**Background**

Car workshops need a low hydraulic floor jack that one mechanic can roll under a car, raise to the lifting point and pump up by hand. The lifting point is often well behind the bumper. The floor is smooth, hard and level, with oil and grit on it. We are a fabrication and machining shop and will make 2,000 a year.

**Goals**

- Lift 2,000 kg, and take 1.5 times that as a proof load without permanent set.
- Saddle at most 95 mm high when down, over its highest edge, and at least 425 mm when up.
- Raise the empty saddle its first 100 mm in at most 10 strokes, with the handle left upright.
- Full lift in at most 45 handle strokes, with at most 450 N at the grip.
- Saddle level within 3° at every height, wherever the load sits on it.
- Lowering starts only by a deliberate act and stops when the mechanic lets go.
- A failed oil line must not let the car sink faster than 0.2 m/s.
- Refuse to lift more than 125% of the rated load at any height.

**Constraints**

- The part that goes under the car is at most 160 mm high with the saddle down.
- Parked and without its handle, the jack is at most 1,100 mm long. It is at most 500 mm wide however its wheels stand.
- Handle and socket stay at least 350 mm behind the lifting point at every height.
- Grip 950 to 1,200 mm above the floor with the handle upright.
- Mass at most 45 kg.
- Our plate, bar and tube come in inch gauges. Welding is by hand in jigs, so every joint must be open to a torch.

# The design

## What a low saddle does to the forces

The saddle rides on an arm that turns on a shaft 40 mm above the floor. The arm is 417 mm long and swings from 2° to 80°. The saddle's centre then goes from 77 to 473 mm, and its raised corners are at 86 mm when down.

The worst case is the arm at the bottom, where the load's lever is 417 mm. The cylinder pushes on a pin 66 mm above the shaft, which gives it a lever of 73 mm:

- ram force: 19.62 kN × 417 / 73 = 112 kN
- pressure on a 48 mm bore: 112,000 / 1,810 = 62 MPa, or 65.5 MPa with an allowance for friction

A longer ram lever would ease this, but it raises the arm's back, which already stands 142 mm above the floor.

The saddle also moves 344 mm toward the handle as it rises, so the jack must roll under load. The reach from saddle to handle socket shrinks from 762 to 417 mm.

## Where the cylinder goes, and other main choices

| Choice | Taken | Alternative | Why it loses |
|---|---|---|---|
| Cylinder | Ahead of the shaft, pushing the arm's top rearward | Behind the shaft, pulling it | It is longest (399 mm between pins) with the arm down, and only 144 mm is free ahead of the pump unit. The jack would grow from 973 to over 1,200 mm |
| Saddle | Levelled by two links parallel to the arm | Hung freely on the arm's tip | Any load off centre tips it |
| Quick approach | Pedal on the same plunger | Second, larger plunger | One stroke already lifts the low saddle 14.5 mm, so 100 mm takes 8. A second plunger adds valves and mass |

The cylinder swings as the arm moves, so a hose feeds it.

## Arm and levelling links

The arm is a channel pressed from 6.35 mm plate, open below so that the cylinder lies inside it. Plates of the same gauge double its sides near the tip. Where the back ends, the nominal stress is 19.62 kN × 115 mm / 13,500 mm³ = 167 MPa.

The links are 12.7 mm thick. Their pivots lie 33 mm ahead of and 18 mm below the arm's, at both ends, so the saddle stays parallel to the frame. With the arm down, link and arm are only 19.1 mm apart. A full load on the front row of studs, 33 mm off centre, therefore puts 19.62 × 33 / 19.1 = 34 kN into the pair of links.

Play at the pins tilts the saddle over the same 19.1 mm. Fits of 0.1 to 0.2 mm would add up to 0.46 mm, or 1.4°. The main shaft therefore has at most 0.05 mm of play in its bosses and in the arm's hub, and so have the pins at the arm's tip and the link studs. With 0.14 mm between the links' sleeve and the carrier, and 0.17 mm between the sleeve and its pin, (4 × 0.05 + 0.14 + 0.17) / 2 = 0.26 mm is left, or 0.8°.

## One plunger, two ways to drive it

A 14 mm plunger at 65.5 MPa needs 10.1 kN. The pedal carries rollers 34 mm from the rear pin, and these push the plunger. The foot turns the pedal alone; the handle turns the yoke, which takes the pedal with it. At the grip, 980 mm from the pin, the force is 10.1 kN × 34 / 980 = 350 N. With springs and friction I estimate 385 N.

A stroke of 29.8 mm delivers 4.6 cm³. The ram needs 1,810 mm² × 90.3 mm = 163 cm³, so a full lift takes 36 strokes.

The valve block holds ball valves for inlet, outlet, release and overload. The overload ball sits on a 1.6 mm seat under 140 N, which opens it at 700 bar.

## Letting the car down on purpose

A keeper screw in an L-slot makes the mechanic lift the handle 8 mm before it will turn 35°. The turn swings a cam against the release pin, which pushes the release ball off its seat. The cam's hook is an arc about the yoke's pin, so it works at every handle angle. A twist spring is meant to turn the handle back to shut.

A poppet in the cylinder's own port shuts if the flow passes about 2.7 l/min. A 0.45 mm orifice then lets the car sink slowly.

## Frame and wheels

Two 7.94 mm side plates are joined by the front axle, an anchor bar, a floor plate and two cross bars. The anchor bar takes the cylinder's thrust. Its wings run back along the side plates to the link studs and are welded to them, so that the links' pull does not bend bare plate.

With the saddle down, even its rim stays behind the front axle, so the load cannot tip the jack forward. The front wheels then carry up to 9.4 kN each, or about 12 kN on one of them if the load sits on a side row of studs. With the saddle up and the load centred, each castor takes up to 5.3 kN.

## Pieces, materials and processes

| Pieces | Material | Process and what it asks |
|---|---|---|
| Side plates, floor plate, pedal | S355 | Laser cut; pivot holes reamed |
| Lift arm, castor forks | S355, cold-forming grade | Laser cut, pressed in a U die; inside radius 7 mm on 6.35 mm plate |
| Anchor bar, lugs, links | Wear steel, 450 HB | Laser cut; links' stud holes reamed with carbide; anchor parts and drive lugs preheated for welding |
| Front axle, link studs, arm hub | 16MnCr5, left soft, certified yield 470 MPa | Sawn or turned, then welded |
| Cylinder base, barrel, ram | 42CrMo4 | Turned; barrel honed, ram ground and chromed |
| Main shaft; clevis, yoke and roller pins | 42CrMo4 | Turned to standard circlip grooves |
| Saddle | 42CrMo4 | Investment cast, hardened and tempered |
| Carrier, yoke, release cam, castor brackets | Cast steel | Investment cast, bores machined |
| Valve block, gland | Ductile iron | Block milled and drilled in one jig; gland turned |
| Wheels | Cast iron | Sand cast; treads and bores turned |
| Handle | S355 tube | Sawn, bent and welded; rubber grip moulded on |
| Springs | Spring steel | Coiled |

The barrel is 57.15 mm tube. At its bore the hoop stress is 65.5 × (57.15² + 48²) / (57.15² − 48²) = 379 MPa, against a yield of 750 MPa.

Hose, balls, seals, screws, circlips, needle thrust bearings and grease nipples are bought.

## Order of assembly

1. Weld the frame, arm, castor forks, pedal and handle. Ream the shaft's bosses, the arm's hub and its tip in line, then coat all but these bores and the link studs.
2. Fit the front wheels and castors.
3. Build the cylinder and pin it into the arm. Slide the links on to their studs, because the arm blocks the way afterwards, then lay arm and cylinder in the frame. Push in the main shaft, then pin the cylinder's base.
4. Fit the carrier, rivet the link pin against its sleeve, and add the saddle.
5. Build the pump unit, set the overload valve on the bench, and screw the unit to the floor plate.
6. Fit the poppet and hose, fill and bleed. Add the cover, yoke with pedal, and handle.
7. Set the release button 0.8 mm clear of the cam. Join the overload valve to the arm, by a drive that isn't in the model yet, and check its setting with the arm down and up, then proof load the jack.

## Against the brief

| Target | Verdict |
|---|---|
| 2,000 kg, proof load at 1.5 times | Missed: I expect local yield at bores and plate edges, with a set of about 0.1 mm. With the arm down, the oil also reaches 930 bar, above the 700 bar for which hose and seals are rated. The plates need a stronger steel of the same thickness, and the arm a wider bend to suit it; grade and radius have to be worked out. The hose bursts at 1,750 bar, 1.9 times the proof pressure, but its maker and that of the cylinder's seals must confirm them for 930 bar at rest. To be tested |
| Saddle 95 / 425 mm | Met: 86 / 473 mm |
| First 100 mm in 10 strokes | Met: 8, by pedal |
| 45 strokes, 450 N | Met: 36 strokes. Force estimated at 385 N, to be tested |
| Level within 3° | Met with the load centred: the links are then unloaded, and the pins' play gives at most 0.8°. Missed at worst with all of it on an outer row and the arm down: I estimate 2.7 to 3.2° at the carrier from play and flexing; with 0.46 mm of play it would be 3.3 to 3.8°. The close pins take off 1.4 − 0.8 = 0.6°. The links' sleeve must also have at most 0.05 mm of play, both on its pin and in the carrier. That would leave 6 × 0.05 / 2 = 0.15 mm, or 0.45°, and a tilt of at most about 2.9° there. The saddle rocks on top of that, as the outer row lies beyond its seat: its spigot has 0.6 mm of play over 30 mm of bore, or 1.1°. With 0.05 mm this falls to 0.1°, but the sum is still about 3.0°, so stiffer links have to be worked out too, then tested |
| Deliberate lowering, stops on release | Start met: the handle must rise 8 mm before it turns. The stop isn't shown: the twist spring's torque has to be worked out against friction, and its return is to be tested |
| Sinking at most 0.2 m/s | To be tested; estimated 0.145 m/s |
| No lift over 125% | Missed: 107% at the bottom, but about 360% at the top, where the load's lever is short. The overload valve's setting must fall as the arm rises; how the arm drives it has to be worked out, and it adds parts |
| Height under the car 160 mm | Met: 142 mm |
| Length 1,100 mm, width 500 mm | Met: 973 mm, and 444 mm with both castors turned out |
| Handle 350 mm behind the lifting point | Met: 417 mm at the top, the worst place |
| Grip 950 to 1,200 mm high | Met: about 1,050 mm |
| Mass 45 kg | Missed: the budget was 43 kg, and the pieces come to about 48 kg. The overload valve's drive, the stiffer links and the thicker axle add a little, so I ask the buyer: may the jack stay above 45 kg, as it rolls on its own wheels? |
| Joints open to a torch | To be tested: inside the arm there are only 21 mm between each drive lug and the arm's side |
| Inch gauges | Met by the plates and by the outsides of bars and tubes. Missed by the tubes' walls of 1.5, 2 and 3 mm and the 5 mm hose guide, which must go to inch sizes |

Other weak spots, all accepted but the second and the last:

- No wheel has a brake, because the jack must follow the saddle's arc. It is for level floors only.
- A full load on one outer row of studs overstresses the side plates locally, even at the rated load. Their new steel must be chosen for this case too.
- Only its screws locate the pump unit.
- The release button has just 3 mm of wall at its spanner flats.
- The axle and link studs need nearly all of their 470 MPa yield at proof load. I therefore order the soft 16MnCr5 to a certificate of that yield, or 20MnV6 if no mill gives one. With the load on a side row, though, the axle reaches 18,000 N × 24 mm / 768 mm³ = 562 MPa, so it must be thicker, with wheel bores and circlips to match.

The table of materials and the model that follows still have the old plate steel and arm bend, and the model the old links, axle, hose guide and tube walls, the old fits of the links' sleeve and the saddle, and the old overload valve. The jack must not be released until all of these are changed, the twist spring's return is proved, and the hose and seals are confirmed; the mass waits only for the buyer's answer.

design.py (build123d, millimetres) builds the pieces and their assembly, and ends with product, the parts list, where each made piece names the folder of its shop programs. Its other words: bodies: what moves as one, the first standing still; joins: how the copies of a body hold; joints: a tree, each at 0 in the pose drawn; stops: copies that meet at the end of a range; loops: pins that close a linkage; followers: pushed along until they touch; springs: their two ends; cables: drawn only; order: each copy with the way it comes from, and how far; show: about six seconds of the product at work; carries: the load of its use; yearly: how many are made in a year; spec: the ratings, loads, sizes and flows of such a product. Part 1 of 3:

FILE: design.py
"""Long-chassis 2 t trolley jack: the nose points to -x, the front axle lies at x = 0, the arm is half raised."""
from math import acos, asin, atan2, cos, degrees, dist, hypot, pi, radians, sin, sqrt, tan

from build123d import *


# Stock gauges; plate, bar and tube come in inch sizes
SHEET, THIN, PLATE, SIDE, THICK, HEAVY, SLAB = 1.52, 4.76, 6.35, 7.94, 9.53, 12.7, 15.88
PLAY, CLOSE, GAP = 0.15, 0.05, 0.2  # taken off a running pin; between pin and bore where play would tilt the saddle; added to a hole that a piece is welded into
END_PLAY = 0.8  # along a pin, beside a welded or cast face
# DIN 471 circlips by shaft: groove diameter, groove width, thickness
CLIPS = {10: (9.6, 1.1, 1.0), 16: (15.2, 1.1, 1.0), 20: (19, 1.3, 1.2), 25: (23.9, 1.3, 1.2)}

# Frame
HALF = 80
INNER = HALF - SIDE
SILL, TOP, NOSE_R, TAIL_R = 11, 127, 28, 54
KINK_X, CREST_X, HEEL_X, TAIL_X = 144, 455, 790, 857
VENTS, VENT_Z, VENT_L, VENT_W, VENT_SLANT = (586, 669), 68, 101, 14, 46
HOOK_HOLE, HOOK_HOLE_D = (597, 28), 12
SHAFT, SHAFT_D, BOSS_D, BOSS_FOOT, BOSS_SEAT, BOSS_L = (488, 40), 25, 38, 50, 34, 20
ANCHOR, ANCHOR_BAR, EYE_R, EYE_W, CLEVIS_D = (150, 47), (62, 172), 18, 21, 25
LUG_Y = EYE_W / 2 + 0.5
WING, WING_LAND = [(200, 60), (290, 65), (438, 65)], 1.5  # the anchor bar runs on along each side plate, and its bevelled end is welded to the link's stud
BARS_X, BAR_W, BAR_TOP, SCREW_X, SCREW_Y = (581, 798), 38.1, 121, 10, 52
COVER_X, COVER_LIP, TRAY_Z, COVER_W = (577, 623, 792, 829), 106, 106, 142
FLOOR_X = (762, 820)
HOSE_D, HOSE_Y, HOSE_Z, GUIDE_D, GUIDE_R = 10, 34, 73, 5, 9.5  # the hose runs through the arm, 6 above its hub, and through a wire guide

# Wheels and castors
WHEEL_D, WHEEL_W, WHEEL_HUB, AXLE_D, WHEEL_HOLES, WHEEL_HOLE_D, WHEEL_PCD = 82, 46, 41, 20, 8, 12, 53
AXLE_BAR = 20.637
WHEEL_Y, WASHER_T = HALF + 1, 2
AXLE_CLIP = WHEEL_Y + WHEEL_HUB + 0.3 + WASHER_T
SHAFT_CLIP, CLEVIS_CLIP, PIVOT_CLIP = HALF + BOSS_L + END_PLAY, LUG_Y + THICK + END_PLAY, HALF + END_PLAY
CASTOR, CASTOR_D, CASTOR_W, TRAIL, SWIVEL = (793, 155), 74, 26, 29, -25
FORK_TOP, FORK_IN, FORK_L, FORK_T, FORK_R, BUSH_D, BOLT_HOLE = 81.5, 30, 35, PLATE, 7, 14, 8.4
STEM_D, STEM_FLANGE, STEM_SPIGOT, SLEEVE_D, SLEEVE_H = 20, 3, 14, 31, 32.5
THRUST_D, THRUST_T = 35, 4  # needle thrust bearing AXK 2035 between its two washers
BRACKET_Z = FORK_TOP + STEM_FLANGE + THRUST_T
BRACKET_R, BRACKET_ROOT, BRACKET_T, BRACKET_DEEP = 24, 72, 11, 19

# Lift arm and parallelogram; angles are those of the arm above the level
ARM, LOW, POSE, HIGH = 417, 2, 33, 80
ARM_HALF, ARM_R, TIP_R, TIP_PIN = 48, 7, 17, 16
ARM_IN = ARM_HALF - PLATE
BACK_H, BACK_SLOPE, BACK_FROM, BACK_TO = 106, 10.5, 30, 310
RUN_OUT, RUN_OUT_R, MOUTH_R = 353, 35, 20  # the back's bends run out into the cheeks' edges: where, and their radii from the side and from above
HUB_MID, HUB_D, COIL_R, NIPPLE_TURN = 44.45, 37, 21.5, 30
RAM_PIN, PIN_WAY_D = (-38, 66), 27
PEG, PEG_D, PEG_L, PEG_SHANK = (-142, 21), 10, 10, 8
LINK_DROP, LINK_W, LINK_CRANK, LINK_T, LINK_Y = (-33, -18), 22, 12.5, HEAVY, 50.5
LINK_PIN, LINK_EYE, RIVET_HEAD = 14.287, 14.4, 16.5
LINK_SLEEVE, LINK_BORE = (17.462, 1.5, 2 * LINK_Y), 17.6  # the links are riveted against it, and the carrier turns on it: diameter, wall, length
STUD_D, STUD_SHANK, STUD_FOOT = 16, 12.7, 22  # journal and collar
LINK_PIVOT = (SHAFT[0] + LINK_DROP[0], SHAFT[1] + LINK_DROP[1])
CARRIER_W, CARRIER_TOP, CARRIER_BOTTOM = 50, 14, -16
SADDLE_W, SADDLE_T, SADDLE_DISH, SADDLE_RISE, SPIGOT_D, STUDS, STUD_PITCH = 86, 7, 190, 8, 22, 7, 11
SPIGOT_L = CARRIER_TOP - CARRIER_BOTTOM + END_PLAY

# Cylinder, measured along it from the anchor pin
BARREL_D, BORE, ROD_D, BASE_D, BASE_FROM, BASE_TO, BASE_SEAT = 57.15, 48, 36, 60.325, 36, 54, 82
BARREL_M, BARREL_THREAD, RELIEF, LEAD_IN = 52, 16, 3, 3  # M52x1.5 at both ends
GLAND_L, GLAND_FLANGE, GLAND_AF, PILOT_D, PILOT_L, VENT_R = 20, 5, 50, 50, 4.5, 22.4
PISTON_L, PISTON_D, RAM_D, RAM_FLATS, RAM_NOSE = 25, BORE - 0.3, ROD_D - 0.08, 80, 20.5
BASE_GROOVE, WIPER_GROOVE = (42.2, 74, 79.5), (39.9, 12, 15.3)  # diameter, from, to
PISTON_GROOVE, BAND_GROOVE = (38, 2.5, 11.5), (44.9, 16, 20.2)
PORT_AT, PORT_TURN, PORT_FLAT, PORT_DEPTH, STRAP_AT = 45, 38, 28.6, 32, 142
BANJO_D, BANJO_T, BANJO_TAIL, BANJO_IN, BANJO_BORE, SEAL_T = 17, 12, 32, 8, 4.5, 1  # M10x1 hollow bolts, between two copper washers
# Descent valve in the cylinder's port: over 2.7 l/min the poppet shuts on the hollow bolt, and the oil leaves by its orifice alone
POPPET_L, POPPET_NOSE, POPPET_HEAD, POPPET_STEM, POPPET_LIFT, ORIFICE = 24, 5.5, (8.3, 8.5, 12.5), 4, 2, 0.45

# Valve block, measured from the middle of its lower front edge
BLOCK_X, BLOCK_L, BLOCK_W, BLOCK_H = 744, 72, 95.25, 82.55
BLOCK_Z = SILL + THICK
BLOCK_STEP, BLOCK_WEB, BLOCK_FOOT, STEP_R = 30, 38, 26, 9.525  # the rear end is milled down to a web on a foot
BLOCK_SCREWS = [(x, y) for x in (32, 62) for y in (-36, 36)]
PUMP_Z, PUMP_D, PUMP_DEPTH, PLUNGER_L, PLUNGER_HEAD = 27, 14, 61, 88, (31, 5)
PLUNGER_D, PLUNGER_GROOVE = PUMP_D - 0.04, (10, 2.5, 8)
VALVE_X, CHECK_Y, SUCTION_Z, INLET_Z, OUTLET_Z = 16, 14, 13.5, 18.5, 31
INLET_SEAT, OUTLET_WAY = 5, 5  # the two deepest drillings
OVERLOAD_M, OVERLOAD_PITCH = 14, 2  # the tap's hole lets the chuck in, close to the small seat
SPOT_D, TOP_SPOT, SIDE_SPOT = 19.05, 4.5, 0.5  # faces for the copper washers
RELEASE_X, RELEASE_Y, RELEASE_Z, RELEASE_D, THROAT_D, DRAIN_X, DRAIN_Z = 32, -10, 61.5, 10, 3, 42, 48
RELEASE_GROOVE, RELEASE_THREAD, RELEASE_GAP = (7.5, 21, 23.2), 19, 0.8  # the gap to the cam is set with the button
NEEDLE = [(2.5, 0), (2.97, 0.2), (2.97, 0.6), (2.92, 1.6), (2.2, 2), (2.2, 9.5), (5, 10.5)]  # its ground taper meters the oil over the first 12 degrees of twist: diameter, from the tip
BUTTON_D, BUTTON_T, BUTTON_L, BUTTON_AF, BUTTON_IN = 22.225, 6, 20, 16, 10
OVERLOAD_Y, CAP_STANDOFF, CAP_T, PLUG_L, CHECK_PLUG_L, CHECK_SEAL_T = -11, 1, 3, 8, 12, 1.5
TANK_Z, TANK_D, TANK_WALL, TANK_L, TANK_CAP, FILLER_D = 41.5, 76.2, 2, 100, (82, SIDE), 10
TANK_GROOVE, GASKET_T, TANK_SEAT = (69.4, 79, 4), 2, 2.4  # inside, outside, depth; the tube's end enters by TANK_SEAT
TIE_SLEEVE = (12.7, 2, TANK_L - 2 * TANK_SEAT)  # takes the bolt's force, so that the gaskets are squeezed 20%: diameter, wall, length

# Yoke, pedal and handle, measured from the rear pin, square to the leaning handle
PIVOT, PIVOT_D, LEAN, SWING, TWIST = (877, 80), 16, 7.5, 52, 35
PIVOT_BAR = 15.875
HANDLE_X, HANDLE_D, HANDLE_WALL, HANDLE_FOOT, HANDLE_TOP = -8, 31.75, 3, 52, 853
# Release: the handle turns a spindle in the socket's floor, and the cam under it. The cam's hook is an arc about the yoke's pin,
# so that the twist brings it against the release button at every angle of the handle. The handle must be lifted before it turns.
CAM_R, CAM_D, CAM_Y, CAM_WRAP, CAM_HUB, CAM_CORE, CAM_FOOT, CAM_WEB, CAM_PIN_Z = 18, 7.5, -13, 66, 24, 14.8, 16, 23.5, 20
SPINDLE_D, SPINDLE_HEAD, SPINDLE_TOP, DRIVE_PIN_Z, UNLOCK, SLOT_W = 16, 25, 78, 68, 8, 6.35
TWIST_NOTCH = (3, 3.4)  # in the cam's hub, for the tip of the twist spring: width, y
SOCKET_D, SOCKET_BORE, SOCKET_TOP, KEEPER_H, KEEPER_SEAT = 41, 32.4, 153, 94, 23
YOKE_W, YOKE_CROWN, YOKE_LEG, BARREL_R, NOTCH_X = 82, 56, (22, 38), 13, 14.5
YOKE_UNDER = (BAR_TOP - PIVOT[1]) * cos(radians(LEAN)) + (BARS_X[1] + BAR_W - PIVOT[0]) * sin(radians(LEAN))  # it rests on the cross bar
YOKE_HOOK, ARBOR_R = (-22, 24), 16.5  # for the handle's spring
CRANK, CRANK_REST, ROLLER_D, ROLLER_W, ROLLER_PIN = 34, 25, 22, 7, 10
ROLLER_CLIP = HEAVY / 2 + ROLLER_W + 0.4
PEDAL_BACK, PEDAL_HOOK, TREAD_AT, TREAD_SLOPE, TREAD, TREAD_PITCH = 37.5, 85, (27, 135), 32, (24, 36), 5
EYE_BLENDS = 10, 3  # where the pedal's eye runs into its shank and into its nose
LOOP_D, LOOP_WALL, LOOP_TOP, LOOP_BAR, LOOP_R, LOOP_SLOPE = 17.462, 1.5, 980, 138, 54, 27
GRIP_D, GRIP_TAPER, FINGERS, FINGER_PITCH = 27, 8, 8, 17


def swung(point, angle, about=(0, 0)):
    """A point (x, z) turned clockwise, as seen from the near side, and moved to its pivot."""
    c, s = cos(radians(angle)), sin(radians(angle))
    return about[0] + point[0] * c + point[1] * s, about[1] - point[0] * s + point[1] * c


def on_back(along, depth):
    """A point of the arm, measured along its sloping back and down from it."""
    return swung((-along, -depth), -BACK_SLOPE, (0, BACK_H))


def ram_length(angle):
    return dist(ANCHOR, swung(RAM_PIN, angle, SHAFT))


def seated(ball, seat):
    """How far a ball's centre stands above the edge of its seat."""
    return sqrt(ball**2 - seat**2) / 2


def point(d):
    """The length of a 118 degree drill's point."""
    return d / 2 / tan(radians(59))


def cam_push(lean):
    """How far the full twist brings the cam's hook forward, with the handle at that angle from upright."""
    c, a = cos(radians(TWIST)), radians(lean)
    return (HANDLE_X * (c - 1) - CAM_Y * sin(radians(TWIST))) * cos(a) + CAM_R * (hypot(c * cos(a), sin(a)) - 1)


RAM_STROKE = ram_length(HIGH) - ram_length(LOW)
RAM_EYE = ram_length(LOW) - BASE_SEAT
BARREL_L = BASE_SEAT - BASE_TO + PISTON_L + RAM_STROKE + GLAND_L
ROLLER = swung((0, -CRANK), -CRANK_REST - LEAN)
PLUNGER_X = PIVOT[0] + swung(ROLLER, LEAN)[0] - ROLLER_D / 2 - PLUNGER_L
PUMP_STROKE = swung(ROLLER, LEAN)[0] - swung(ROLLER, LEAN + SWING)[0]
PLUNGER_STOP = BLOCK_X + BLOCK_L + PUMP_STROKE - PLUNGER_X
RELEASE_BALL = RELEASE_X - seated(6, THROAT_D)
RELEASE_TIP = RELEASE_BALL + 3.02
BUTTON_X = PIVOT[0] - CAM_R - CAM_D / 2 - BLOCK_X - RELEASE_GAP - BUTTON_L
RELEASE_L = BUTTON_X + BUTTON_IN - RELEASE_TIP
RELEASE_STROKE = cam_push(LEAN) - RELEASE_GAP  # 4.8, and 2.9 with the handle right down
KEEPER_SLOT = (0.25 - SLOT_W / 2 - HANDLE_D / 2 * sin(radians(TWIST)), 3.05, KEEPER_H - UNLOCK + SLOT_W / 2 - 3.05)  # the L's lower leg: from, to, height
INLET_BALL, OUTLET_BALL, OVERLOAD_BALL = INLET_Z + seated(6, INLET_SEAT), OUTLET_Z + seated(9, 7), OVERLOAD_Y - seated(3, 1.6)
CAP_Y = OVERLOAD_BALL - CAP_STANDOFF
INLET_SPRING, OUTLET_SPRING = INLET_BALL + seated(6, 4.2), OUTLET_BALL + seated(9, 7)
POPPET_AT = PORT_DEPTH + point(9 - POPPET_STEM) - POPPET_L

# Coil springs: wire, outside, active coils, fitted length, preload
COILS = {
    "Plunger spring": (2.6, 31, 6.5, PLUNGER_X + PLUNGER_L - PLUNGER_HEAD[1] - BLOCK_X - BLOCK_L, 20),
    "Release spring": (1, 7, 10, RELEASE_BALL - seated(6, 5) - PLUG_L + SEAL_T, 4),
    "Overload spring": (1.8, 9.8, 5.25, 18, 3.6),  # 140 N on the 1.6 mm seat: it is set on the bench to open at 700 bar
    "Inlet spring": (0.3, 4.8, 8, OUTLET_BALL - seated(9, 4.2) - INLET_SPRING, 2.5),
    "Outlet spring": (0.8, 8.6, 16, BLOCK_H - TOP_SPOT + CHECK_SEAL_T - CHECK_PLUG_L - OUTLET_SPRING, 4),
    "Descent spring": (0.6, 7.4, 5, POPPET_AT + POPPET_HEAD[1] - BANJO_IN, 3.6),
}


def hole(at, along, d, depth, **more):
    return dict(at=at, along=along, d=d, depth=depth, **more)


# The block's drillings; each seat is the edge that a smaller drill leaves in a larger one's point, coined with its ball
REAR, FRONT, DOWN, UP, NEAR, FAR = (1, 0, 0), (-1, 0, 0), (0, 0, -1), (0, 0, 1), (0, -1, 0), (0, 1, 0)
BLOCK_FAR = BLOCK_W / 2
CHECK_TOP, OVERLOAD = (VALVE_X, CHECK_Y, BLOCK_H - TOP_SPOT), (VALVE_X, -BLOCK_FAR, PUMP_Z)
GALLERY, OUTLET = ((VALVE_X, BLOCK_FAR - SIDE_SPOT, z) for z in (PUMP_Z, RELEASE_Z))
BLOCK_HOLES = [
    hole((BLOCK_L, 0, PUMP_Z), FRONT, PUMP_D - 0.5, PUMP_DEPTH, ream=PUMP_D, countersink=PUMP_D + 2),
    hole(CHECK_TOP, DOWN, 10.5, CHECK_TOP[2] - OUTLET_Z - point(10.5 - 7), tap=12, pitch=1.5, tap_depth=13),
    hole(CHECK_TOP, DOWN, 7, CHECK_TOP[2] - INLET_Z - point(7 - INLET_SEAT)),
    hole((VALVE_X, CHECK_Y, OUTLET_Z), DOWN, INLET_SEAT, OUTLET_Z - SUCTION_Z),
    hole((0, CHECK_Y, SUCTION_Z), REAR, 4, VALVE_X + 1),
    hole(GALLERY, NEAR, 7, 14, tap=8, pitch=1, tap_depth=10),  # pump room to check valves
    hole(GALLERY, NEAR, 4, GALLERY[1] - 4),
    hole(OUTLET, NEAR, 9, 14, tap=10, pitch=1, tap_depth=10),  # hose port, M10x1
    hole(OUTLET, NEAR, OUTLET_WAY, OUTLET[1] - RELEASE_Y - 2),
    hole((0, RELEASE_Y, RELEASE_Z), REAR, 9, RELEASE_X - point(9 - THROAT_D), tap=10, pitch=1, tap_depth=10),  # release valve
    hole((BLOCK_L, RELEASE_Y, RELEASE_Z), FRONT, RELEASE_D - 0.2, BLOCK_L - RELEASE_X - 6, ream=RELEASE_D, countersink=RELEASE_D + 1.6),
    hole((RELEASE_X + 6, RELEASE_Y, RELEASE_Z), FRONT, THROAT_D - 0.2, 8, ream=THROAT_D),
    hole((DRAIN_X, RELEASE_Y, BLOCK_H), DOWN, 7, BLOCK_H - DRAIN_Z + 1, tap=8, pitch=1, tap_depth=9.5),  # its drain
    hole((0, RELEASE_Y, DRAIN_Z), REAR, 4, DRAIN_X),
    hole(OVERLOAD, FAR, OVERLOAD_M - OVERLOAD_PITCH, 23, tap=OVERLOAD_M, tap_depth=17),  # overload valve
    hole(OVERLOAD, FAR, 10.2, BLOCK_FAR + OVERLOAD_Y - point(10.2 - 1.6)),
    hole((VALVE_X, OVERLOAD_Y - 5, PUMP_Z), FAR, 1.6, -OVERLOAD_Y),
    hole((0, -21, PUMP_Z), REAR, 4, VALVE_X - 3),  # its drain
    hole((0, 0, TANK_Z), REAR, 6.8, 22, tap=8, tap_depth=18),  # tie bolt
    *[hole((x, y, 0), UP, 6.8, 22, tap=8, tap_depth=18) for x, y in BLOCK_SCREWS],
]
PORT_WAY = (cos(radians(PORT_TURN)), sin(radians(PORT_TURN)), 0)
PORT, PORT_IN = (PORT_FLAT * PORT_WAY[0], PORT_FLAT * PORT_WAY[1], PORT_AT), tuple(-Vector(PORT_WAY))
BASE_HOLES = [hole(PORT, PORT_IN, 9, PORT_DEPTH, tap=10, pitch=1, tap_depth=10.5), hole((0, 0, BASE_SEAT), DOWN, 6, BASE_SEAT - PORT_AT - 2)]
POPPET_HOLES = [hole((0, 0, POPPET_L), DOWN, 2, POPPET_L - 2), hole((0, 0, 0), UP, ORIFICE, 2.5)]
BAR_HOLES = [hole((SCREW_X, y, 0), DOWN, 4.2, THICK + 3, tap=5, tap_depth=THICK + 2) for y in (-SCREW_Y, SCREW_Y)]
BUTTON_HOLE = hole((0, 0, 0), UP, 9, 15, tap=RELEASE_D, pitch=1, tap_depth=13)
VENT_HOLE = hole((0, VENT_R, GLAND_L + GLAND_FLANGE), DOWN, 2.5, GLAND_L + GLAND_FLANGE + 2, tap=3, tap_depth=6)  # through the gland, for a breather
HUB_NIPPLE = hole((HUB_MID / 2, 0, 0), FRONT, 5, 13, tap=6, tap_depth=12)  # for grease nipples
RAM_NIPPLE = hole((0, 0, RAM_EYE + RAM_NOSE), DOWN, 5, 12, tap=6, tap_depth=11)


def tangent(start, radius):
    """From a point to the top of a coil round the origin: the leg's length and its angle from +x."""
    reach = hypot(*start)
    lift = degrees(asin(radius / reach))
    return sqrt(reach**2 - radius**2), degrees(atan2(-start[1], -start[0])) + (lift if start[0] < 0 else -lift)


def way(angle):
    return cos(radians(angle)), 0, sin(radians(angle))


# Bent wires: diameter, start, heading, side of the first bend, steps (a bend: angle, radius, pitch)
def return_wire(side):
    """Round the arm's hub, and wound tighter as the arm rises: one leg hooked in the side plate, the other cranked over the link's stud and the peg."""
    hook, crank = (HOOK_HOLE[0] - SHAFT[0], HOOK_HOLE[1] - SHAFT[1] - HOOK_HOLE_D / 2 + 2), 15
    tail, inward = tangent(hook, -COIL_R)
    leg, from_peg = tangent((PEG[0] + COIL_R + crank, PEG[1]), crank - 7)
    return 4, (hook[0], side * (HALF - 0.5), hook[1]), (0, -side, 0), way(inward), [
        ("FEED", 4), ("BEND", 90, 6), ("FEED", tail - 6), ("TURN", -90 * side), ("BEND", 4 * 360 + (inward - 90 + POSE) % 360, COIL_R, -4.35 * side),
        ("TURN", 180), ("BEND", 90 + from_peg, crank), ("FEED", leg), ("BEND", 150, 7), ("FEED", 4)]

def handle_wire():
    """Round the yoke's near barrel, from under the rear cross bar into the yoke's leg"""
    d = 4.5
    tip = (-49, BAR_TOP - THICK - d / 2 - PIVOT[1])
    tail, inward = tangent(tip, -YOKE_HOOK[0])
    return d, (tip[0], -69, tip[1]), way(inward), way(inward - 90), [
        ("FEED", tail), ("BEND", 5 * 360 + inward - 90 + LEAN, -YOKE_HOOK[0], 4.85), ("FEED", YOKE_HOOK[1] - 8), ("TURN", 90), ("BEND", 90, 8), ("FEED", 9)]


def pedal_wire():
    """Round the yoke's far barrel, from under the rear cross bar to a hook round the pedal."""
    tip, radius, start, pitch = swung((-49, BAR_TOP - THICK - 1.5 - PIVOT[1]), -LEAN), 15.5, 63, 3.6
    tail, inward = tangent(tip, radius)
    across = start - pitch * (4 + inward / 360) + HEAVY / 2 + 6.5
    return 3, (tip[0], start, tip[1]), way(inward), way(inward - 90), [
        ("FEED", tail), ("BEND", 4 * 360 + inward, radius, -pitch), ("FEED", PEDAL_BACK + 1.5 - 6), ("TURN", 180), ("BEND", 90, 6), ("FEED", PEDAL_HOOK - radius - 12),
        ("TURN", 90), ("BEND", 90, 6), ("FEED", across - 12), ("TURN", -90), ("BEND", 90, 6), ("FEED", 9)]


def twist_wire():
    """Round the cam's hub, from the notch in it to the yoke's near leg: it turns the handle back to shut"""
    d, radius, splay = 2.2, 15, 20
    leg = (YOKE_LEG[0] - (radius + d / 2) * cos(radians(splay))) / sin(radians(splay))
    return d, (-8.5, 3, CAM_WEB + d / 2 + 0.1), FRONT, NEAR, [("FEED", radius - 11.5), ("BEND", 90, 3), ("BEND", 3 * 360 + 90 - splay, radius, 2.55), ("FEED", leg)]

def guide_wire():
    """A hook for the hose, from the underside of the front cross bar"""
    return GUIDE_D, (0, GUIDE_R, 0), DOWN, NEAR, [("FEED", BAR_TOP - THICK - HOSE_Z - GUIDE_R + (GUIDE_D + HOSE_D) / 2), ("BEND", 185, GUIDE_R), ("FEED", 10)]


def loop_wire(leg):
    """The handle's loop in the plane x = 0, its top bar at z = 0, with straight legs of that length."""
    c, s = cos(radians(LOOP_SLOPE)), sin(radians(LOOP_SLOPE))
    start = (0, LOOP_BAR / 2 + LOOP_R * s - leg * c, -LOOP_R * (1 + c) - leg * s)
    bend = ("BEND", 180 - LOOP_SLOPE, LOOP_R)
    return LOOP_D, start, (0, c, s), (0, -s, c), [("FEED", leg), bend, ("FEED", LOOP_BAR), bend, ("FEED", leg)]


LOOP_LEG = (LOOP_BAR / 2 + LOOP_R * sin(radians(LOOP_SLOPE)) - 9) / cos(radians(LOOP_SLOPE))


# ---------------------------------------------------------------- sketch tools
def outline(*spots):
    """A face drawn anticlockwise round corners (x, y) and arcs (centre x, centre y, radius; negative if hollow)."""
    spots = [(Vector(s[:2]), s[2] if len(s) > 2 else 0) for s in spots]
    runs, edges = [], []
    for (a, ra), (b, rb) in zip(spots, spots[1:] + spots[:1]):
        out = (b - a).normalized().rotate(Axis.Z, -degrees(acos((ra - rb) / (b - a).length)))
        runs.append((a + out * ra, b + out * rb))
    for (a, b), (c, _) in zip(runs, runs[1:] + runs[:1]):
        edges.append(Edge.make_line(a, b))
        if (c - b).length > 1e-6:
            edges.append(Edge.make_tangent_arc(b, b - a, c))
    return Face(Wire(edges))


def upright(*spots):
    return Plane.XZ * outline(*spots)


def spin(*corners, blend=(), mode=Mode.ADD):
    """Revolves a half section (radius, z) about the z axis; the corners in blend get R2."""
    section = upright(*corners)
    if blend:
        section = section.fillet_2d(2, [section.vertices().sort_by_distance((r, 0, z))[0] for r, z in blend])
    revolve(section, Axis.Z, mode=mode)


def ring(inside, outside, z0, z1, mode=Mode.ADD):
    spin((inside / 2, z0), (outside / 2, z0), (outside / 2, z1), (inside / 2, z1), mode=mode)


def rod(d, z0, z1, edge=1):
    spin((0, z0), (d / 2 - edge, z0), (d / 2, z0 + edge), (d / 2, z1 - edge), (d / 2 - edge, z1), (0, z1))


def clip_groove(d, at):
    """The groove whose inner flank lies at z = at."""
    ring(CLIPS[d][0], d + 1, *sorted((at, at + CLIPS[d][1] * (1 if at > 0 else -1))), mode=Mode.SUBTRACT)


def cross_holes(d, *places):
    """Holes along y through everything, at (x, z)."""
    with Locations(*[Pos(x, 0, z) * Rot(90, 0, 0) for x, z in places]):
        Cylinder(d / 2, 200, mode=Mode.SUBTRACT)


def drill(holes):
    for h in holes:
        at, d = Plane(h["at"], z_dir=h["along"]), h["d"]
        revolve(at * upright((0, -1), (d / 2, -1), (d / 2, h["depth"]), (0, h["depth"] + point(d))), Axis(h["at"], h["along"]), mode=Mode.SUBTRACT)
        if "ream" in h:
            add(Solid.make_cylinder(h["ream"] / 2, h["depth"], at), mode=Mode.SUBTRACT)
        if "countersink" in h:
            add(Solid.make_cone(h["countersink"] / 2, 0, h["countersink"] / 2, at), mode=Mode.SUBTRACT)
        if "tap" in h:
            add(Solid.make_cylinder(h["tap"] / 2, h["tap_depth"], at), mode=Mode.SUBTRACT)


def hexagon(across, z0, z1, mode=Mode.ADD):
    corners = [swung((across / sqrt(3), 0), -60 * k) for k in range(6)]
    extrude(Pos(0, 0, z0) * outline(*corners), z1 - z0, UP, mode=mode)


def centre_line(start, heading, toward, steps):
    at, heading, toward, edges = Vector(start), Vector(heading), Vector(toward), []
    for word, size, *more in steps:
        if word == "FEED":
            edges.append(Edge.make_line(at, at + heading * size))
        elif word == "TURN":
            toward = toward.rotate(Axis((0, 0, 0), heading), size)
            continue
        else:
            radius, pitch = (*more, 0)[:2]
            centre, axis = at + toward * radius, Axis((0, 0, 0), heading.cross(toward))
            place = lambda a: centre - toward.rotate(axis, a) * radius + axis.direction * pitch * a / 360
            after, angles = heading.rotate(axis, size), [size * k / (size // 20) for k in range(int(size // 20) + 1)]
            edges.append(Edge.make_spline([place(a) for a in angles], [heading, after], parameters=[radians(a) * radius for a in angles], scale=False) if pitch
                         else Edge.make_three_point_arc(at, place(size / 2), place(size)))
            heading, toward = after, toward.rotate(axis, size)
        at = edges[-1] @ 1
    return Wire(edges)


def bent(d, start, heading, toward, steps, wall=0):
    with BuildPart() as p:
        with BuildSketch(Plane(start, z_dir=heading)):
            Circle(d / 2)
            if wall:
                Circle(d / 2 - wall, mode=Mode.SUBTRACT)
        sweep(path=centre_line(start, heading, toward, steps))
    return p.part


# ---------------------------------------------------------------- frame
def make_side_plate():
    with BuildPart() as p:
        extrude(upright((0, SILL + NOSE_R, NOSE_R), (HEEL_X, SILL + 60, 60), (TAIL_X, TOP - TAIL_R, TAIL_R), (CREST_X + 3, TOP - 30, 30),
                        (KINK_X - 3, SILL + 2 * NOSE_R + 30, -30)), SIDE / 2, both=True)
        with BuildSketch(Plane.XZ):
            with Locations(*[(x, VENT_Z) for x in VENTS]):
                SlotOverall(VENT_L, VENT_W, rotation=VENT_SLANT)
        extrude(amount=SIDE, both=True, mode=Mode.SUBTRACT)
        cross_holes(AXLE_D, (0, WHEEL_D / 2))
        cross_holes(BOSS_SEAT + GAP, SHAFT)
        cross_holes(STUD_SHANK + GAP, LINK_PIVOT)
        cross_holes(HOOK_HOLE_D, HOOK_HOLE)
        cross_holes(PIVOT_D, PIVOT)
    return p.part


def make_shaft(d, clip, past=4.5, play=PLAY):
    """A pin with a circlip groove at each end."""
    with BuildPart() as p:
        rod(d - play, -clip - past, clip + past)
        clip_groove(d, clip)
        clip_groove(d, -clip)
    return p.part


def make_front_axle():
    with BuildPart() as p:
        add(make_shaft(AXLE_D, AXLE_CLIP))
        ring(0, AXLE_BAR, -INNER, INNER)
    return p.part


def make_main_shaft():
    return make_shaft(SHAFT_D, SHAFT_CLIP, play=CLOSE)


def make_clevis_pin():
    return make_shaft(CLEVIS_D, CLEVIS_CLIP, 3.5)


def make_yoke_pin():
    return make_shaft(PIVOT_D, PIVOT_CLIP, 3.5, PIVOT_D - PIVOT_BAR)


def make_roller_pin():
    return make_shaft(ROLLER_PIN, ROLLER_CLIP, 3, 0.05)


def make_boss():
    with BuildPart() as p:
        bore = SHAFT_D / 2
        spin((bore, -SIDE), (BOSS_SEAT / 2, -SIDE), (BOSS_SEAT / 2, 0), (BOSS_FOOT / 2, 0), (BOSS_FOOT / 2, 1), (BOSS_D / 2, 7),
             (BOSS_D / 2, BOSS_L - 1.5), (BOSS_D / 2 - 1.5, BOSS_L), (bore, BOSS_L))
    return p.part


STUD_COLLAR = INNER - LINK_Y - LINK_T - 0.5


def make_link_stud():
    with BuildPart() as p:
        rod(STUD_SHANK, -SIDE, 1, 0.8)
        rod(STUD_FOOT, 0, STUD_COLLAR, 0.5)
        rod(STUD_D - CLOSE, 1, INNER - LINK_Y, 0.8)
    return p.part


def make_anchor_bar():
    end = LINK_PIVOT[0] - (STUD_FOOT + GAP) / 2
    side = [(x - ANCHOR_BAR[0], y) for x, y in ((ANCHOR_BAR[1], ARM_HALF - 10), *WING, (end, INNER - WING_LAND), (end, INNER), (ANCHOR_BAR[0], INNER))]
    with BuildPart() as p:
        extrude(outline(*[(x, -y) for x, y in side[::-1]], *side), SLAB, UP)
    return p.part


def make_anchor_lug():
    foot = SILL + SLAB - ANCHOR[1]
    with BuildPart() as p:
        extrude(upright((-66, foot), (EYE_R + 2, foot), (0, 0, EYE_R + 1.5), (-31, 4, 5), (-54, foot + 21, -12), (-66, foot + 9)), THICK / 2, both=True)
        cross_holes(CLEVIS_D, (0, 0))
    return p.part


def make_cross_bar():
    with BuildPart() as p:  # under the cover
        Box(BAR_W, 2 * INNER, THICK, align=(Align.MIN, Align.CENTER, Align.MAX))
        drill(BAR_HOLES)
    return p.part


def make_floor_plate():
    with BuildPart() as p:
        with Locations((FLOOR_X[0] - BLOCK_X, 0)):
            Box(FLOOR_X[1] - FLOOR_X[0], 2 * INNER, THICK, align=(Align.MIN, Align.CENTER, Align.MIN))
        with Locations(*[Pos(x, y) * Rot(180, 0, 0) for x, y in BLOCK_SCREWS]):
            CounterSinkHole(4.5, 9, counter_sink_angle=90)
    return p.part


def make_cover():
    """A tray between two flats, with a lip in front."""
    x0, x1, x2, x3 = COVER_X
    r, out, crest, dip = SHEET, 2 * SHEET, BAR_TOP - SHEET, TRAY_Z + SHEET
    bends = [(x0 + out, crest, 1), (x1 - out, crest, 1), (x1 + r, dip, -1), (x2 - r, dip, -1), (x2 + out, crest, 1)]
    under = [(x, z, -r if up > 0 else out) for x, z, up in bends]
    over = [(x, z, out if up > 0 else -r) for x, z, up in bends[::-1]]
    with BuildPart() as p:
        extrude(Pos(-x0, 0, -BAR_TOP) * upright((x0, COVER_LIP), (x0 + SHEET, COVER_LIP), *under, (x3, BAR_TOP), (x3, BAR_TOP + SHEET), *over), COVER_W / 2, both=True)
        with Locations(*[(x + SCREW_X - x0, y) for x in BARS_X for y in (-SCREW_Y, SCREW_Y)]):
            Cylinder(3, 10, mode=Mode.SUBTRACT)
    return p.part


# ---------------------------------------------------------------- wheels and castors
WHEEL_DISH = [(36.5, WHEEL_W), (35.5, WHEEL_W - 3), (19, WHEEL_HUB - 4), (16, WHEEL_HUB - 4), (15, WHEEL_HUB)], [(15, 0), (17, 16), (33.5, 16), (36, 1)]
CASTOR_HUB = FORK_IN - 1
CASTOR_DISH = [(32, 13), (31, 11), (28, 11), (26, 7), (15, 7), (12, CASTOR_HUB / 2)]
WHEEL_BLENDS, CASTOR_BLENDS = WHEEL_DISH[0][1:-1] + WHEEL_DISH[1][1:-1], [(r, s * z) for r, z in CASTOR_DISH[1:-1] for s in (-1, 1)]


def make_front_wheel():
    r, bore = WHEEL_D / 2, AXLE_D / 2
    with BuildPart() as p:
        spin((bore, 0), *WHEEL_DISH[1], (r - 2, 3, 2), (r - 2, WHEEL_W - 2, 2), *WHEEL_DISH[0], (bore, WHEEL_HUB), blend=WHEEL_BLENDS)
        with PolarLocations(WHEEL_PCD / 2, WHEEL_HOLES):
            Cylinder(WHEEL_HOLE_D / 2, 3 * WHEEL_W, mode=Mode.SUBTRACT)
    return p.part


def make_castor_wheel():
    r, w, bore = CASTOR_D / 2, CASTOR_W / 2, BUSH_D / 2
    with BuildPart() as p:
        spin((bore, -CASTOR_HUB / 2), *[(x, -z) for x, z in CASTOR_DISH[::-1]], (r - 3, 3 - w, 3), (r - 3, w - 3, 3), *CASTOR_DISH, (bore, CASTOR_HUB / 2),
             blend=CASTOR_BLENDS)
    return p.part


def make_castor_bush():
    with BuildPart() as p:
        ring(BOLT_HOLE, BUSH_D - PLAY, -FORK_IN / 2, FORK_IN / 2)
    return p.part


def channel(inside, t, r):
    """The bent top of a channel, across y, its outer face at z = 0."""
    y, z = inside / 2 - r, -t - r
    arch = lambda radius: [Edge.make_tangent_arc((0, -y - radius, z), UP, (0, -y, z + radius)), Edge.make_line((0, -y, z + radius), (0, y, z + radius)),
                           Edge.make_tangent_arc((0, y, z + radius), FAR, (0, y + radius, z))]
    return Face(Wire([*arch(r), *arch(r + t), *[Edge.make_line((0, s * (y + r), z), (0, s * (y + r + t), z)) for s in (-1, 1)]]))


def fork_leg():
    root, x = FORK_TOP - FORK_T - FORK_R, FORK_L / 2
    return outline((-TRAIL, CASTOR_D / 2, 17), (x - 30, root - 5, 30), (x, root), (-x, root), (-x - 9, root - 1, -9))


def make_castor_fork():
    with BuildPart() as p:
        extrude(Pos(0, 0, FORK_TOP) * channel(FORK_IN, FORK_T, FORK_R), FORK_L / 2, both=True)
        for s in (-1, 1):
            extrude(Pos(0, s * (FORK_IN + FORK_T) / 2) * (Plane.XZ * fork_leg()), FORK_T / 2, both=True)
        cross_holes(BOLT_HOLE, (-TRAIL, CASTOR_D / 2))
        with Locations((0, 0, FORK_TOP)):
            Cylinder(STEM_SPIGOT / 2, 3 * FORK_T, mode=Mode.SUBTRACT)
    return p.part


STEM_CLIP = STEM_FLANGE + THRUST_T + SLEEVE_H + END_PLAY


def make_castor_stem():
    with BuildPart() as p:
        rod(STEM_SPIGOT - GAP, -FORK_T - 4, 1, 0.5)  # welded under the fork
        rod(THRUST_D - 0.5, 0, STEM_FLANGE, 0.3)
        rod(STEM_D - PLAY, 1, STEM_CLIP + 4.5)
        clip_groove(STEM_D, STEM_CLIP)
    return p.part


def bracket_casting():
    root, half = CASTOR[1] - HALF, BRACKET_ROOT / 2
    with BuildPart() as p:
        extrude(Pos(0, 0, -BRACKET_DEEP) * outline((0, 0, BRACKET_R), (half, root), (-half, root)), BRACKET_DEEP + BRACKET_T, UP)
        fillet([e for e in p.edges().group_by(Axis.Z)[-1] if e.center().Y < root - 1], 4)
        extrude(Plane.YZ * outline((root - 14, BRACKET_T - 1), (root, BRACKET_T - 1), (root, 22), (root - 4, 22), (root - 14, BRACKET_T)), half - 6, both=True)
        extrude(Plane.YZ * outline((-30, -30), (root, -30), (root, -BRACKET_DEEP), (30, -6), (THRUST_D / 2 + 1, 0), (-30, 0)), 50, both=True, mode=Mode.SUBTRACT)
        spin((0, 1), (SLEEVE_D / 2 + 4, 1), (SLEEVE_D / 2 + 4, BRACKET_T), (SLEEVE_D / 2, BRACKET_T + 4), (SLEEVE_D / 2, SLEEVE_H), (0, SLEEVE_H))
    return p.part


def make_castor_bracket():
    with BuildPart() as p:
        add(bracket_casting())
        Cylinder(STEM_D / 2, 3 * SLEEVE_H, mode=Mode.SUBTRACT)
    return p.part


# ---------------------------------------------------------------- arm, links and saddle
BACK = Pos(0, 0, BACK_H) * Rot(0, -BACK_SLOPE, 0)
ARM_TIP = [(-352, 17, 10), (-386, 34, -20), (-ARM, 0, TIP_R), (-370, 18, 40)]


def arm_cheek():
    root = PLATE + ARM_R
    return outline((0, 0, 30), on_back(BACK_FROM, root), on_back(RUN_OUT, root), *ARM_TIP, (-300, -22))


def make_lift_arm():
    with BuildPart() as p:
        extrude(BACK * Pos(-BACK_FROM, 0) * channel(2 * ARM_IN, PLATE, ARM_R), RUN_OUT - BACK_FROM, way(180 + BACK_SLOPE))
        for s in (-1, 1):
            extrude(Pos(0, s * (ARM_HALF - PLATE / 2)) * (Plane.XZ * arm_cheek()), PLATE / 2, both=True)
        with BuildSketch(BACK * Pos(-RUN_OUT, 0)):
            RectangleRounded(2 * (RUN_OUT - BACK_TO), 2 * ARM_IN - 1, MOUTH_R)
        extrude(amount=PLATE + ARM_R, both=True, mode=Mode.SUBTRACT)
        cross_holes(2 * RUN_OUT_R, on_back(RUN_OUT, PLATE + ARM_R + 0.4 - RUN_OUT_R))
        cross_holes(HUB_MID + GAP, (0, 0))
        cross_holes(TIP_PIN + CLOSE, (-ARM, 0))
        cross_holes(PEG_SHANK + GAP, PEG)
        with Locations(Pos(RAM_PIN[0], ARM_HALF, RAM_PIN[1]) * Rot(90, 0, 0)):  # the way in for the ram's pin
            Cylinder(PIN_WAY_D / 2, 3 * PLATE, mode=Mode.SUBTRACT)
    return p.part


def make_doubler():
    with BuildPart() as p:
        extrude(upright((-190, -18, 4), (-295, 28, 8), (-324, 27, 4), (-386, 31, -20), (-ARM, 0, TIP_R), (-370, 21, 40), (-300, -20)), PLATE / 2, both=True)
        cross_holes(TIP_PIN + CLOSE, (-ARM, 0))
    return p.part


def make_drive_lug():
    with BuildPart() as p:
        extrude(upright((0, 0, 29), (RAM_PIN[0] + 5, RAM_PIN[1], 25), on_back(BACK_FROM + 2, PLATE), on_back(125, PLATE)), THICK / 2, both=True)
        cross_holes(HUB_MID + GAP, (0, 0))
        cross_holes(CLEVIS_D, RAM_PIN)
    return p.part


def hub_blank():
    with BuildPart() as p:
        ring(SHAFT_D, HUB_D, END_PLAY - INNER, INNER - END_PLAY)
        ring(SHAFT_D, HUB_MID, -ARM_HALF, ARM_HALF)
    return p.part


def make_arm_hub():
    with BuildPart() as p:
        add(hub_blank())
        drill([HUB_NIPPLE])
    return p.part


def make_spring_peg():
    with BuildPart() as p:
        rod(PEG_SHANK, -PLATE, 2, 0.5)
        ring(0, PEG_D, 0, PEG_L - 2)
        rod(PEG_D + 2.5, PEG_L - 3, PEG_L, 0.6)
    return p.part


def make_link():
    w, c, r = LINK_W / 2, LINK_CRANK, 60
    with BuildPart() as p:
        extrude(upright((0, 0, w + 1), (-45, w + r, -r), (-115, c + w - r, r), (-325, c + w - r, r), (-ARM - 9, w - 4, 4), (-ARM - 9, 2 - w, 4),
                        (-325, c - w - r, -r), (-115, c - w - r, -r), (-45, r - w, r)), LINK_T / 2, both=True)
        cross_holes(STUD_D, (0, 0))
        cross_holes(LINK_EYE, (-ARM, 0))
        with Locations(*[Pos(-ARM, s * LINK_T / 2) * Rot(-90 * s, 0, 0) for s in (-1, 1)]):
            CounterSinkHole(LINK_EYE / 2, RIVET_HEAD / 2, counter_sink_angle=90)
    return p.part


def make_sleeve(d, wall, length):
    return make_washer(d - 2 * wall, d, length)


def make_link_sleeve():
    return make_sleeve(*LINK_SLEEVE)


def make_link_pin():
    end, r, head = LINK_Y + LINK_T, LINK_PIN / 2, RIVET_HEAD / 2
    with BuildPart() as p:  # both ends are riveted flush
        spin((0, -end), (head, -end), (r, head - r - end), (r, end - head + r), (head, end), (0, end))
    return p.part


def carrier_casting():
    w = CARRIER_W / 2
    with BuildPart() as p:
        extrude(upright((w - 4, CARRIER_BOTTOM + 4, 4), (w, CARRIER_TOP), (-w, CARRIER_TOP), (-w - 6, 2, -6), (*LINK_DROP, 12), (-15, CARRIER_BOTTOM - 4, -4)), w, both=True)
        extrude(upright((0, 0, 13), (-24, 7, -10), (*LINK_DROP, 12), (-13, -22, -6)), ARM_IN - PLATE - 0.5, both=True)  # a web ties the links' barrel to the pivot
        with Locations(Pos(LINK_DROP[0], 0, LINK_DROP[1]) * Rot(90, 0, 0)):
            Cylinder(12, 2 * LINK_Y - 1)
    return p.part


def make_carrier():
    with BuildPart() as p:
        add(carrier_casting())
        with Locations((0, 0, CARRIER_TOP)):
            CounterSinkHole(SPIGOT_D / 2, SPIGOT_D / 2 + 1, counter_sink_angle=90)
        cross_holes(TIP_PIN - 0.03, (0, 0))
        cross_holes(LINK_BORE, LINK_DROP)
    return p.part


def dish(z):
    """All that lies above the saddle's hollow, were its lowest point at z."""
    return Pos(0, 0, z + SADDLE_DISH) * Rot(90, 0, 0) * Solid.make_sphere(SADDLE_DISH)

def saddle_casting():
    with BuildPart() as p:
        with BuildSketch():
            RectangleRounded(SADDLE_W, SADDLE_W, 5)
        extrude(amount=30)
        add(dish(SADDLE_RISE - SADDLE_T), mode=Mode.INTERSECT)
        add(dish(SADDLE_RISE), mode=Mode.SUBTRACT)
        ring(0, 44, 0, 5)
        fillet(p.edges(Select.NEW), 2)
        rod(SPIGOT_D - 0.6, -SPIGOT_L, 2)
        fillet(p.edges(Select.NEW), 1)
        grid = [spot.position for spot in GridLocations(STUD_PITCH, STUD_PITCH, STUDS, STUDS).local_locations]
        with Locations(*[(g.X, g.Y, SADDLE_RISE + g.length**2 / 2 / SADDLE_DISH - 0.6) for g in grid]):
            Cone(4.2, 2, 3.6)
    return p.part


SADDLE_HOLE = hole((0, 0, -SPIGOT_L), UP, 6.8, 18, tap=8, tap_depth=14)


def make_saddle():
    with BuildPart() as p:
        add(saddle_casting())
        drill([SADDLE_HOLE])
    return p.part


# ---------------------------------------------------------------- cylinder
def eye(at, flats):
    """Mills a round end to a tongue, from z = flats[0] to flats[1], and bores it for a clevis pin."""
    with Locations(*[(0, s * (EYE_W / 2 + 10), sum(flats) / 2) for s in (-1, 1)]):
        Box(60, 20, flats[1] - flats[0], mode=Mode.SUBTRACT)
    cross_holes(CLEVIS_D, (0, at))


def base_blank():
    r, m, end, spigot = BASE_D / 2, BARREL_M / 2, BASE_TO + BARREL_THREAD - 1, BORE / 2 - 0.025
    with BuildPart() as p:  # thread and spigot
        spin((0, -EYE_R), (EYE_R - 14, 14 - EYE_R, 14), (EYE_R, BASE_FROM), (r - 4, BASE_FROM + 4, 4), (r, BASE_TO - 1.5), (r - 1.5, BASE_TO), (m - 1.2, BASE_TO),
             (m - 1.2, BASE_TO + RELIEF), (m, BASE_TO + RELIEF), (m, end - 1.2), (m - 1.2, end), (spigot, end), (spigot, BASE_SEAT - 0.5), (spigot - 0.5, BASE_SEAT), (0, BASE_SEAT))
        ring(BASE_GROOVE[0], BORE, *BASE_GROOVE[1:], mode=Mode.SUBTRACT)
    return p.part

def make_cylinder_base():
    with BuildPart() as p:
        add(base_blank())
        eye(0, (-EYE_R, BASE_FROM - 2))
        with Locations(Plane(PORT, x_dir=UP, z_dir=PORT_WAY)):
            Box(30, 30, 5, align=(Align.CENTER, Align.CENTER, Align.MIN), mode=Mode.SUBTRACT)
        drill(BASE_HOLES)
    return p.part


def poppet_blank():
    r, (head, start, end) = POPPET_NOSE / 2, POPPET_HEAD
    with BuildPart() as p:
        spin((0, 0), (r - 1, 0), (r, 1), (r, start), (head / 2, start), (head / 2, end), (POPPET_STEM / 2, end), (POPPET_STEM / 2, POPPET_L), (0, POPPET_L))
    return p.part


def make_descent_poppet():
    with BuildPart() as p:
        add(poppet_blank())
        drill(POPPET_HOLES)
    return p.part


def make_barrel():
    r, m, pilot, thread = BARREL_D / 2, BARREL_M / 2, PILOT_D / 2, BARREL_L - BARREL_THREAD
    with BuildPart() as p:
        spin((m, 0), (r - 0.5, 0), (r, 0.5), (r, BARREL_L - 0.5), (r - 0.5, BARREL_L), (m, BARREL_L), (m, thread), (pilot, thread), (pilot, thread - PILOT_L),
             (BORE / 2, thread - PILOT_L - LEAD_IN), (BORE / 2, BARREL_THREAD + LEAD_IN), (pilot, BARREL_THREAD), (m, BARREL_THREAD))
    return p.part


GLAND_THREAD = (GLAND_L - BARREL_THREAD + 1, GLAND_L - RELIEF)


def gland_blank():
    bore, m, pilot, (start, end) = ROD_D / 2, BARREL_M / 2, PILOT_D / 2 - 0.025, GLAND_THREAD
    with BuildPart() as p:  # its pilot centres it in the barrel
        spin((bore, 0), (pilot - 0.5, 0), (pilot, 0.5), (pilot, start), (m, start + 1), (m, end), (m - 1.2, end), (m - 1.2, GLAND_L), (28, GLAND_L),
             (28, GLAND_L + GLAND_FLANGE - 1), (27, GLAND_L + GLAND_FLANGE), (bore, GLAND_L + GLAND_FLANGE))
        ring(ROD_D, *WIPER_GROOVE, mode=Mode.SUBTRACT)
    return p.part


def make_gland():
    with BuildPart() as p:
        add(gland_blank())
        with Locations(*[(s * (GLAND_AF / 2 + 5), 0, GLAND_L + GLAND_FLANGE) for s in (-1, 1)]):
            Box(10, 60, 2 * GLAND_FLANGE - 2, mode=Mode.SUBTRACT)
        drill([VENT_HOLE])
    return p.part


def ram_blank():
    r, end = PISTON_D / 2, RAM_EYE + RAM_NOSE
    with BuildPart() as p:
        spin((0, 0), (r - 1, 0), (r, 1), (r, PISTON_L), (RAM_D / 2, PISTON_L), (RAM_D / 2 - 9, end - 9, 9), (0, end))
        for groove in (PISTON_GROOVE, BAND_GROOVE):
            ring(groove[0], BORE, *groove[1:], mode=Mode.SUBTRACT)
    return p.part


def make_ram():
    with BuildPart() as p:
        add(ram_blank())
        eye(RAM_EYE, (RAM_EYE - RAM_FLATS, RAM_EYE + RAM_NOSE))
        drill([RAM_NIPPLE])
    return p.part


# ---------------------------------------------------------------- pump unit
def make_valve_block():
    with BuildPart() as p:
        Box(BLOCK_L, BLOCK_W, BLOCK_H, align=(Align.MIN, Align.CENTER, Align.MIN))
        with BuildSketch(Plane.YZ):
            with Locations((0, TANK_Z)):
                Circle(TANK_GROOVE[1] / 2)
                Circle(TANK_GROOVE[0] / 2, mode=Mode.SUBTRACT)
        extrude(amount=TANK_GROOVE[2], mode=Mode.SUBTRACT)
        with BuildSketch(Plane.YZ.offset(BLOCK_L)):
            with Locations(*[(s * (BLOCK_WEB + BLOCK_W) / 2, BLOCK_FOOT + BLOCK_H / 2) for s in (-1, 1)]):
                RectangleRounded(BLOCK_W, BLOCK_H, STEP_R)
        extrude(amount=-BLOCK_STEP, mode=Mode.SUBTRACT)
        for spot, out in ((CHECK_TOP, UP), (GALLERY, FAR), (OUTLET, FAR)):
            add(Solid.make_cylinder(SPOT_D / 2, TOP_SPOT, Plane(spot, z_dir=out)), mode=Mode.SUBTRACT)
        drill(BLOCK_HOLES)
    return p.part


def make_plunger():
    with BuildPart() as p:
        rod(PLUNGER_D, 0, PLUNGER_L - 1, 0.6)
        ring(0, 23, PLUNGER_STOP, PLUNGER_L - 1)
        fillet(p.edges(Select.NEW), 0.8)
        rod(PLUNGER_HEAD[0], PLUNGER_L - PLUNGER_HEAD[1], PLUNGER_L, 0.4)
        fillet(p.edges(Select.NEW), 0.8)
        ring(PLUNGER_GROOVE[0], PUMP_D, *PLUNGER_GROOVE[1:], mode=Mode.SUBTRACT)
    return p.part


def make_release_pin():
    r = RELEASE_D / 2 - 0.025
    with BuildPart() as p:
        spin((0, 0), *[(d / 2, z) for d, z in NEEDLE], (2.5, 16), (r - 0.6, 16), (r, 17), (r, RELEASE_L - 0.7), (r - 0.7, RELEASE_L), (0, RELEASE_L))  # ends in M10x1
        ring(RELEASE_GROOVE[0], RELEASE_D, *RELEASE_GROOVE[1:], mode=Mode.SUBTRACT)
    return p.part


def button_blank():
    with BuildPart() as p:
        rod(BUTTON_AF + 3, 0, BUTTON_L - 1, 0.5)
        rod(BUTTON_D, BUTTON_L - BUTTON_T, BUTTON_L, 0.4)
    return p.part


def make_release_button():
    with BuildPart() as p:
        add(button_blank())
        with Locations(*[(s * (BUTTON_AF / 2 + 5), 0, 0) for s in (-1, 1)]):
            Box(10, 30, BUTTON_L, mode=Mode.SUBTRACT)
        drill([BUTTON_HOLE])
    return p.part


CAP_DIMPLE = 1.5 / sin(radians(59)) - CAP_STANDOFF


def make_overload_cap():
    with BuildPart() as p:
        spin((0, CAP_DIMPLE), (CAP_DIMPLE * tan(radians(59)), 0), (3.4, 0), (4.5, 1), (4.5, CAP_T), (2.9, CAP_T), (2.9, CAP_T + 16), (2.4, CAP_T + 16.5), (0, CAP_T + 16.5))
    return p.part


def make_tank_tube():
    with BuildPart() as p:
        ring(TANK_D - 2 * TANK_WALL, TANK_D, 0, TANK_L)
        drill([hole((TANK_D / 2, 0, TANK_L / 2), FRONT, FILLER_D, 5)])
    return p.part


def make_tank_cap():
    with BuildPart() as p:
        ring(0, TANK_CAP[0], 0, TANK_CAP[1])
        ring(*TANK_GROOVE[:2], 0, TANK_GROOVE[2], mode=Mode.SUBTRACT)
        Cylinder(BOLT_HOLE / 2, 30, mode=Mode.SUBTRACT)
    return p.part


def make_tie_sleeve():
    return make_sleeve(*TIE_SLEEVE)


def make_tank_gasket():
    return make_washer(TANK_GROOVE[0] + 0.4, TANK_GROOVE[1] - 0.4, GASKET_T)


def make_coil(name):
    wire, outer, _, fitted, _ = COILS[name]
    return make_washer(outer - 2 * wire, outer, fitted)
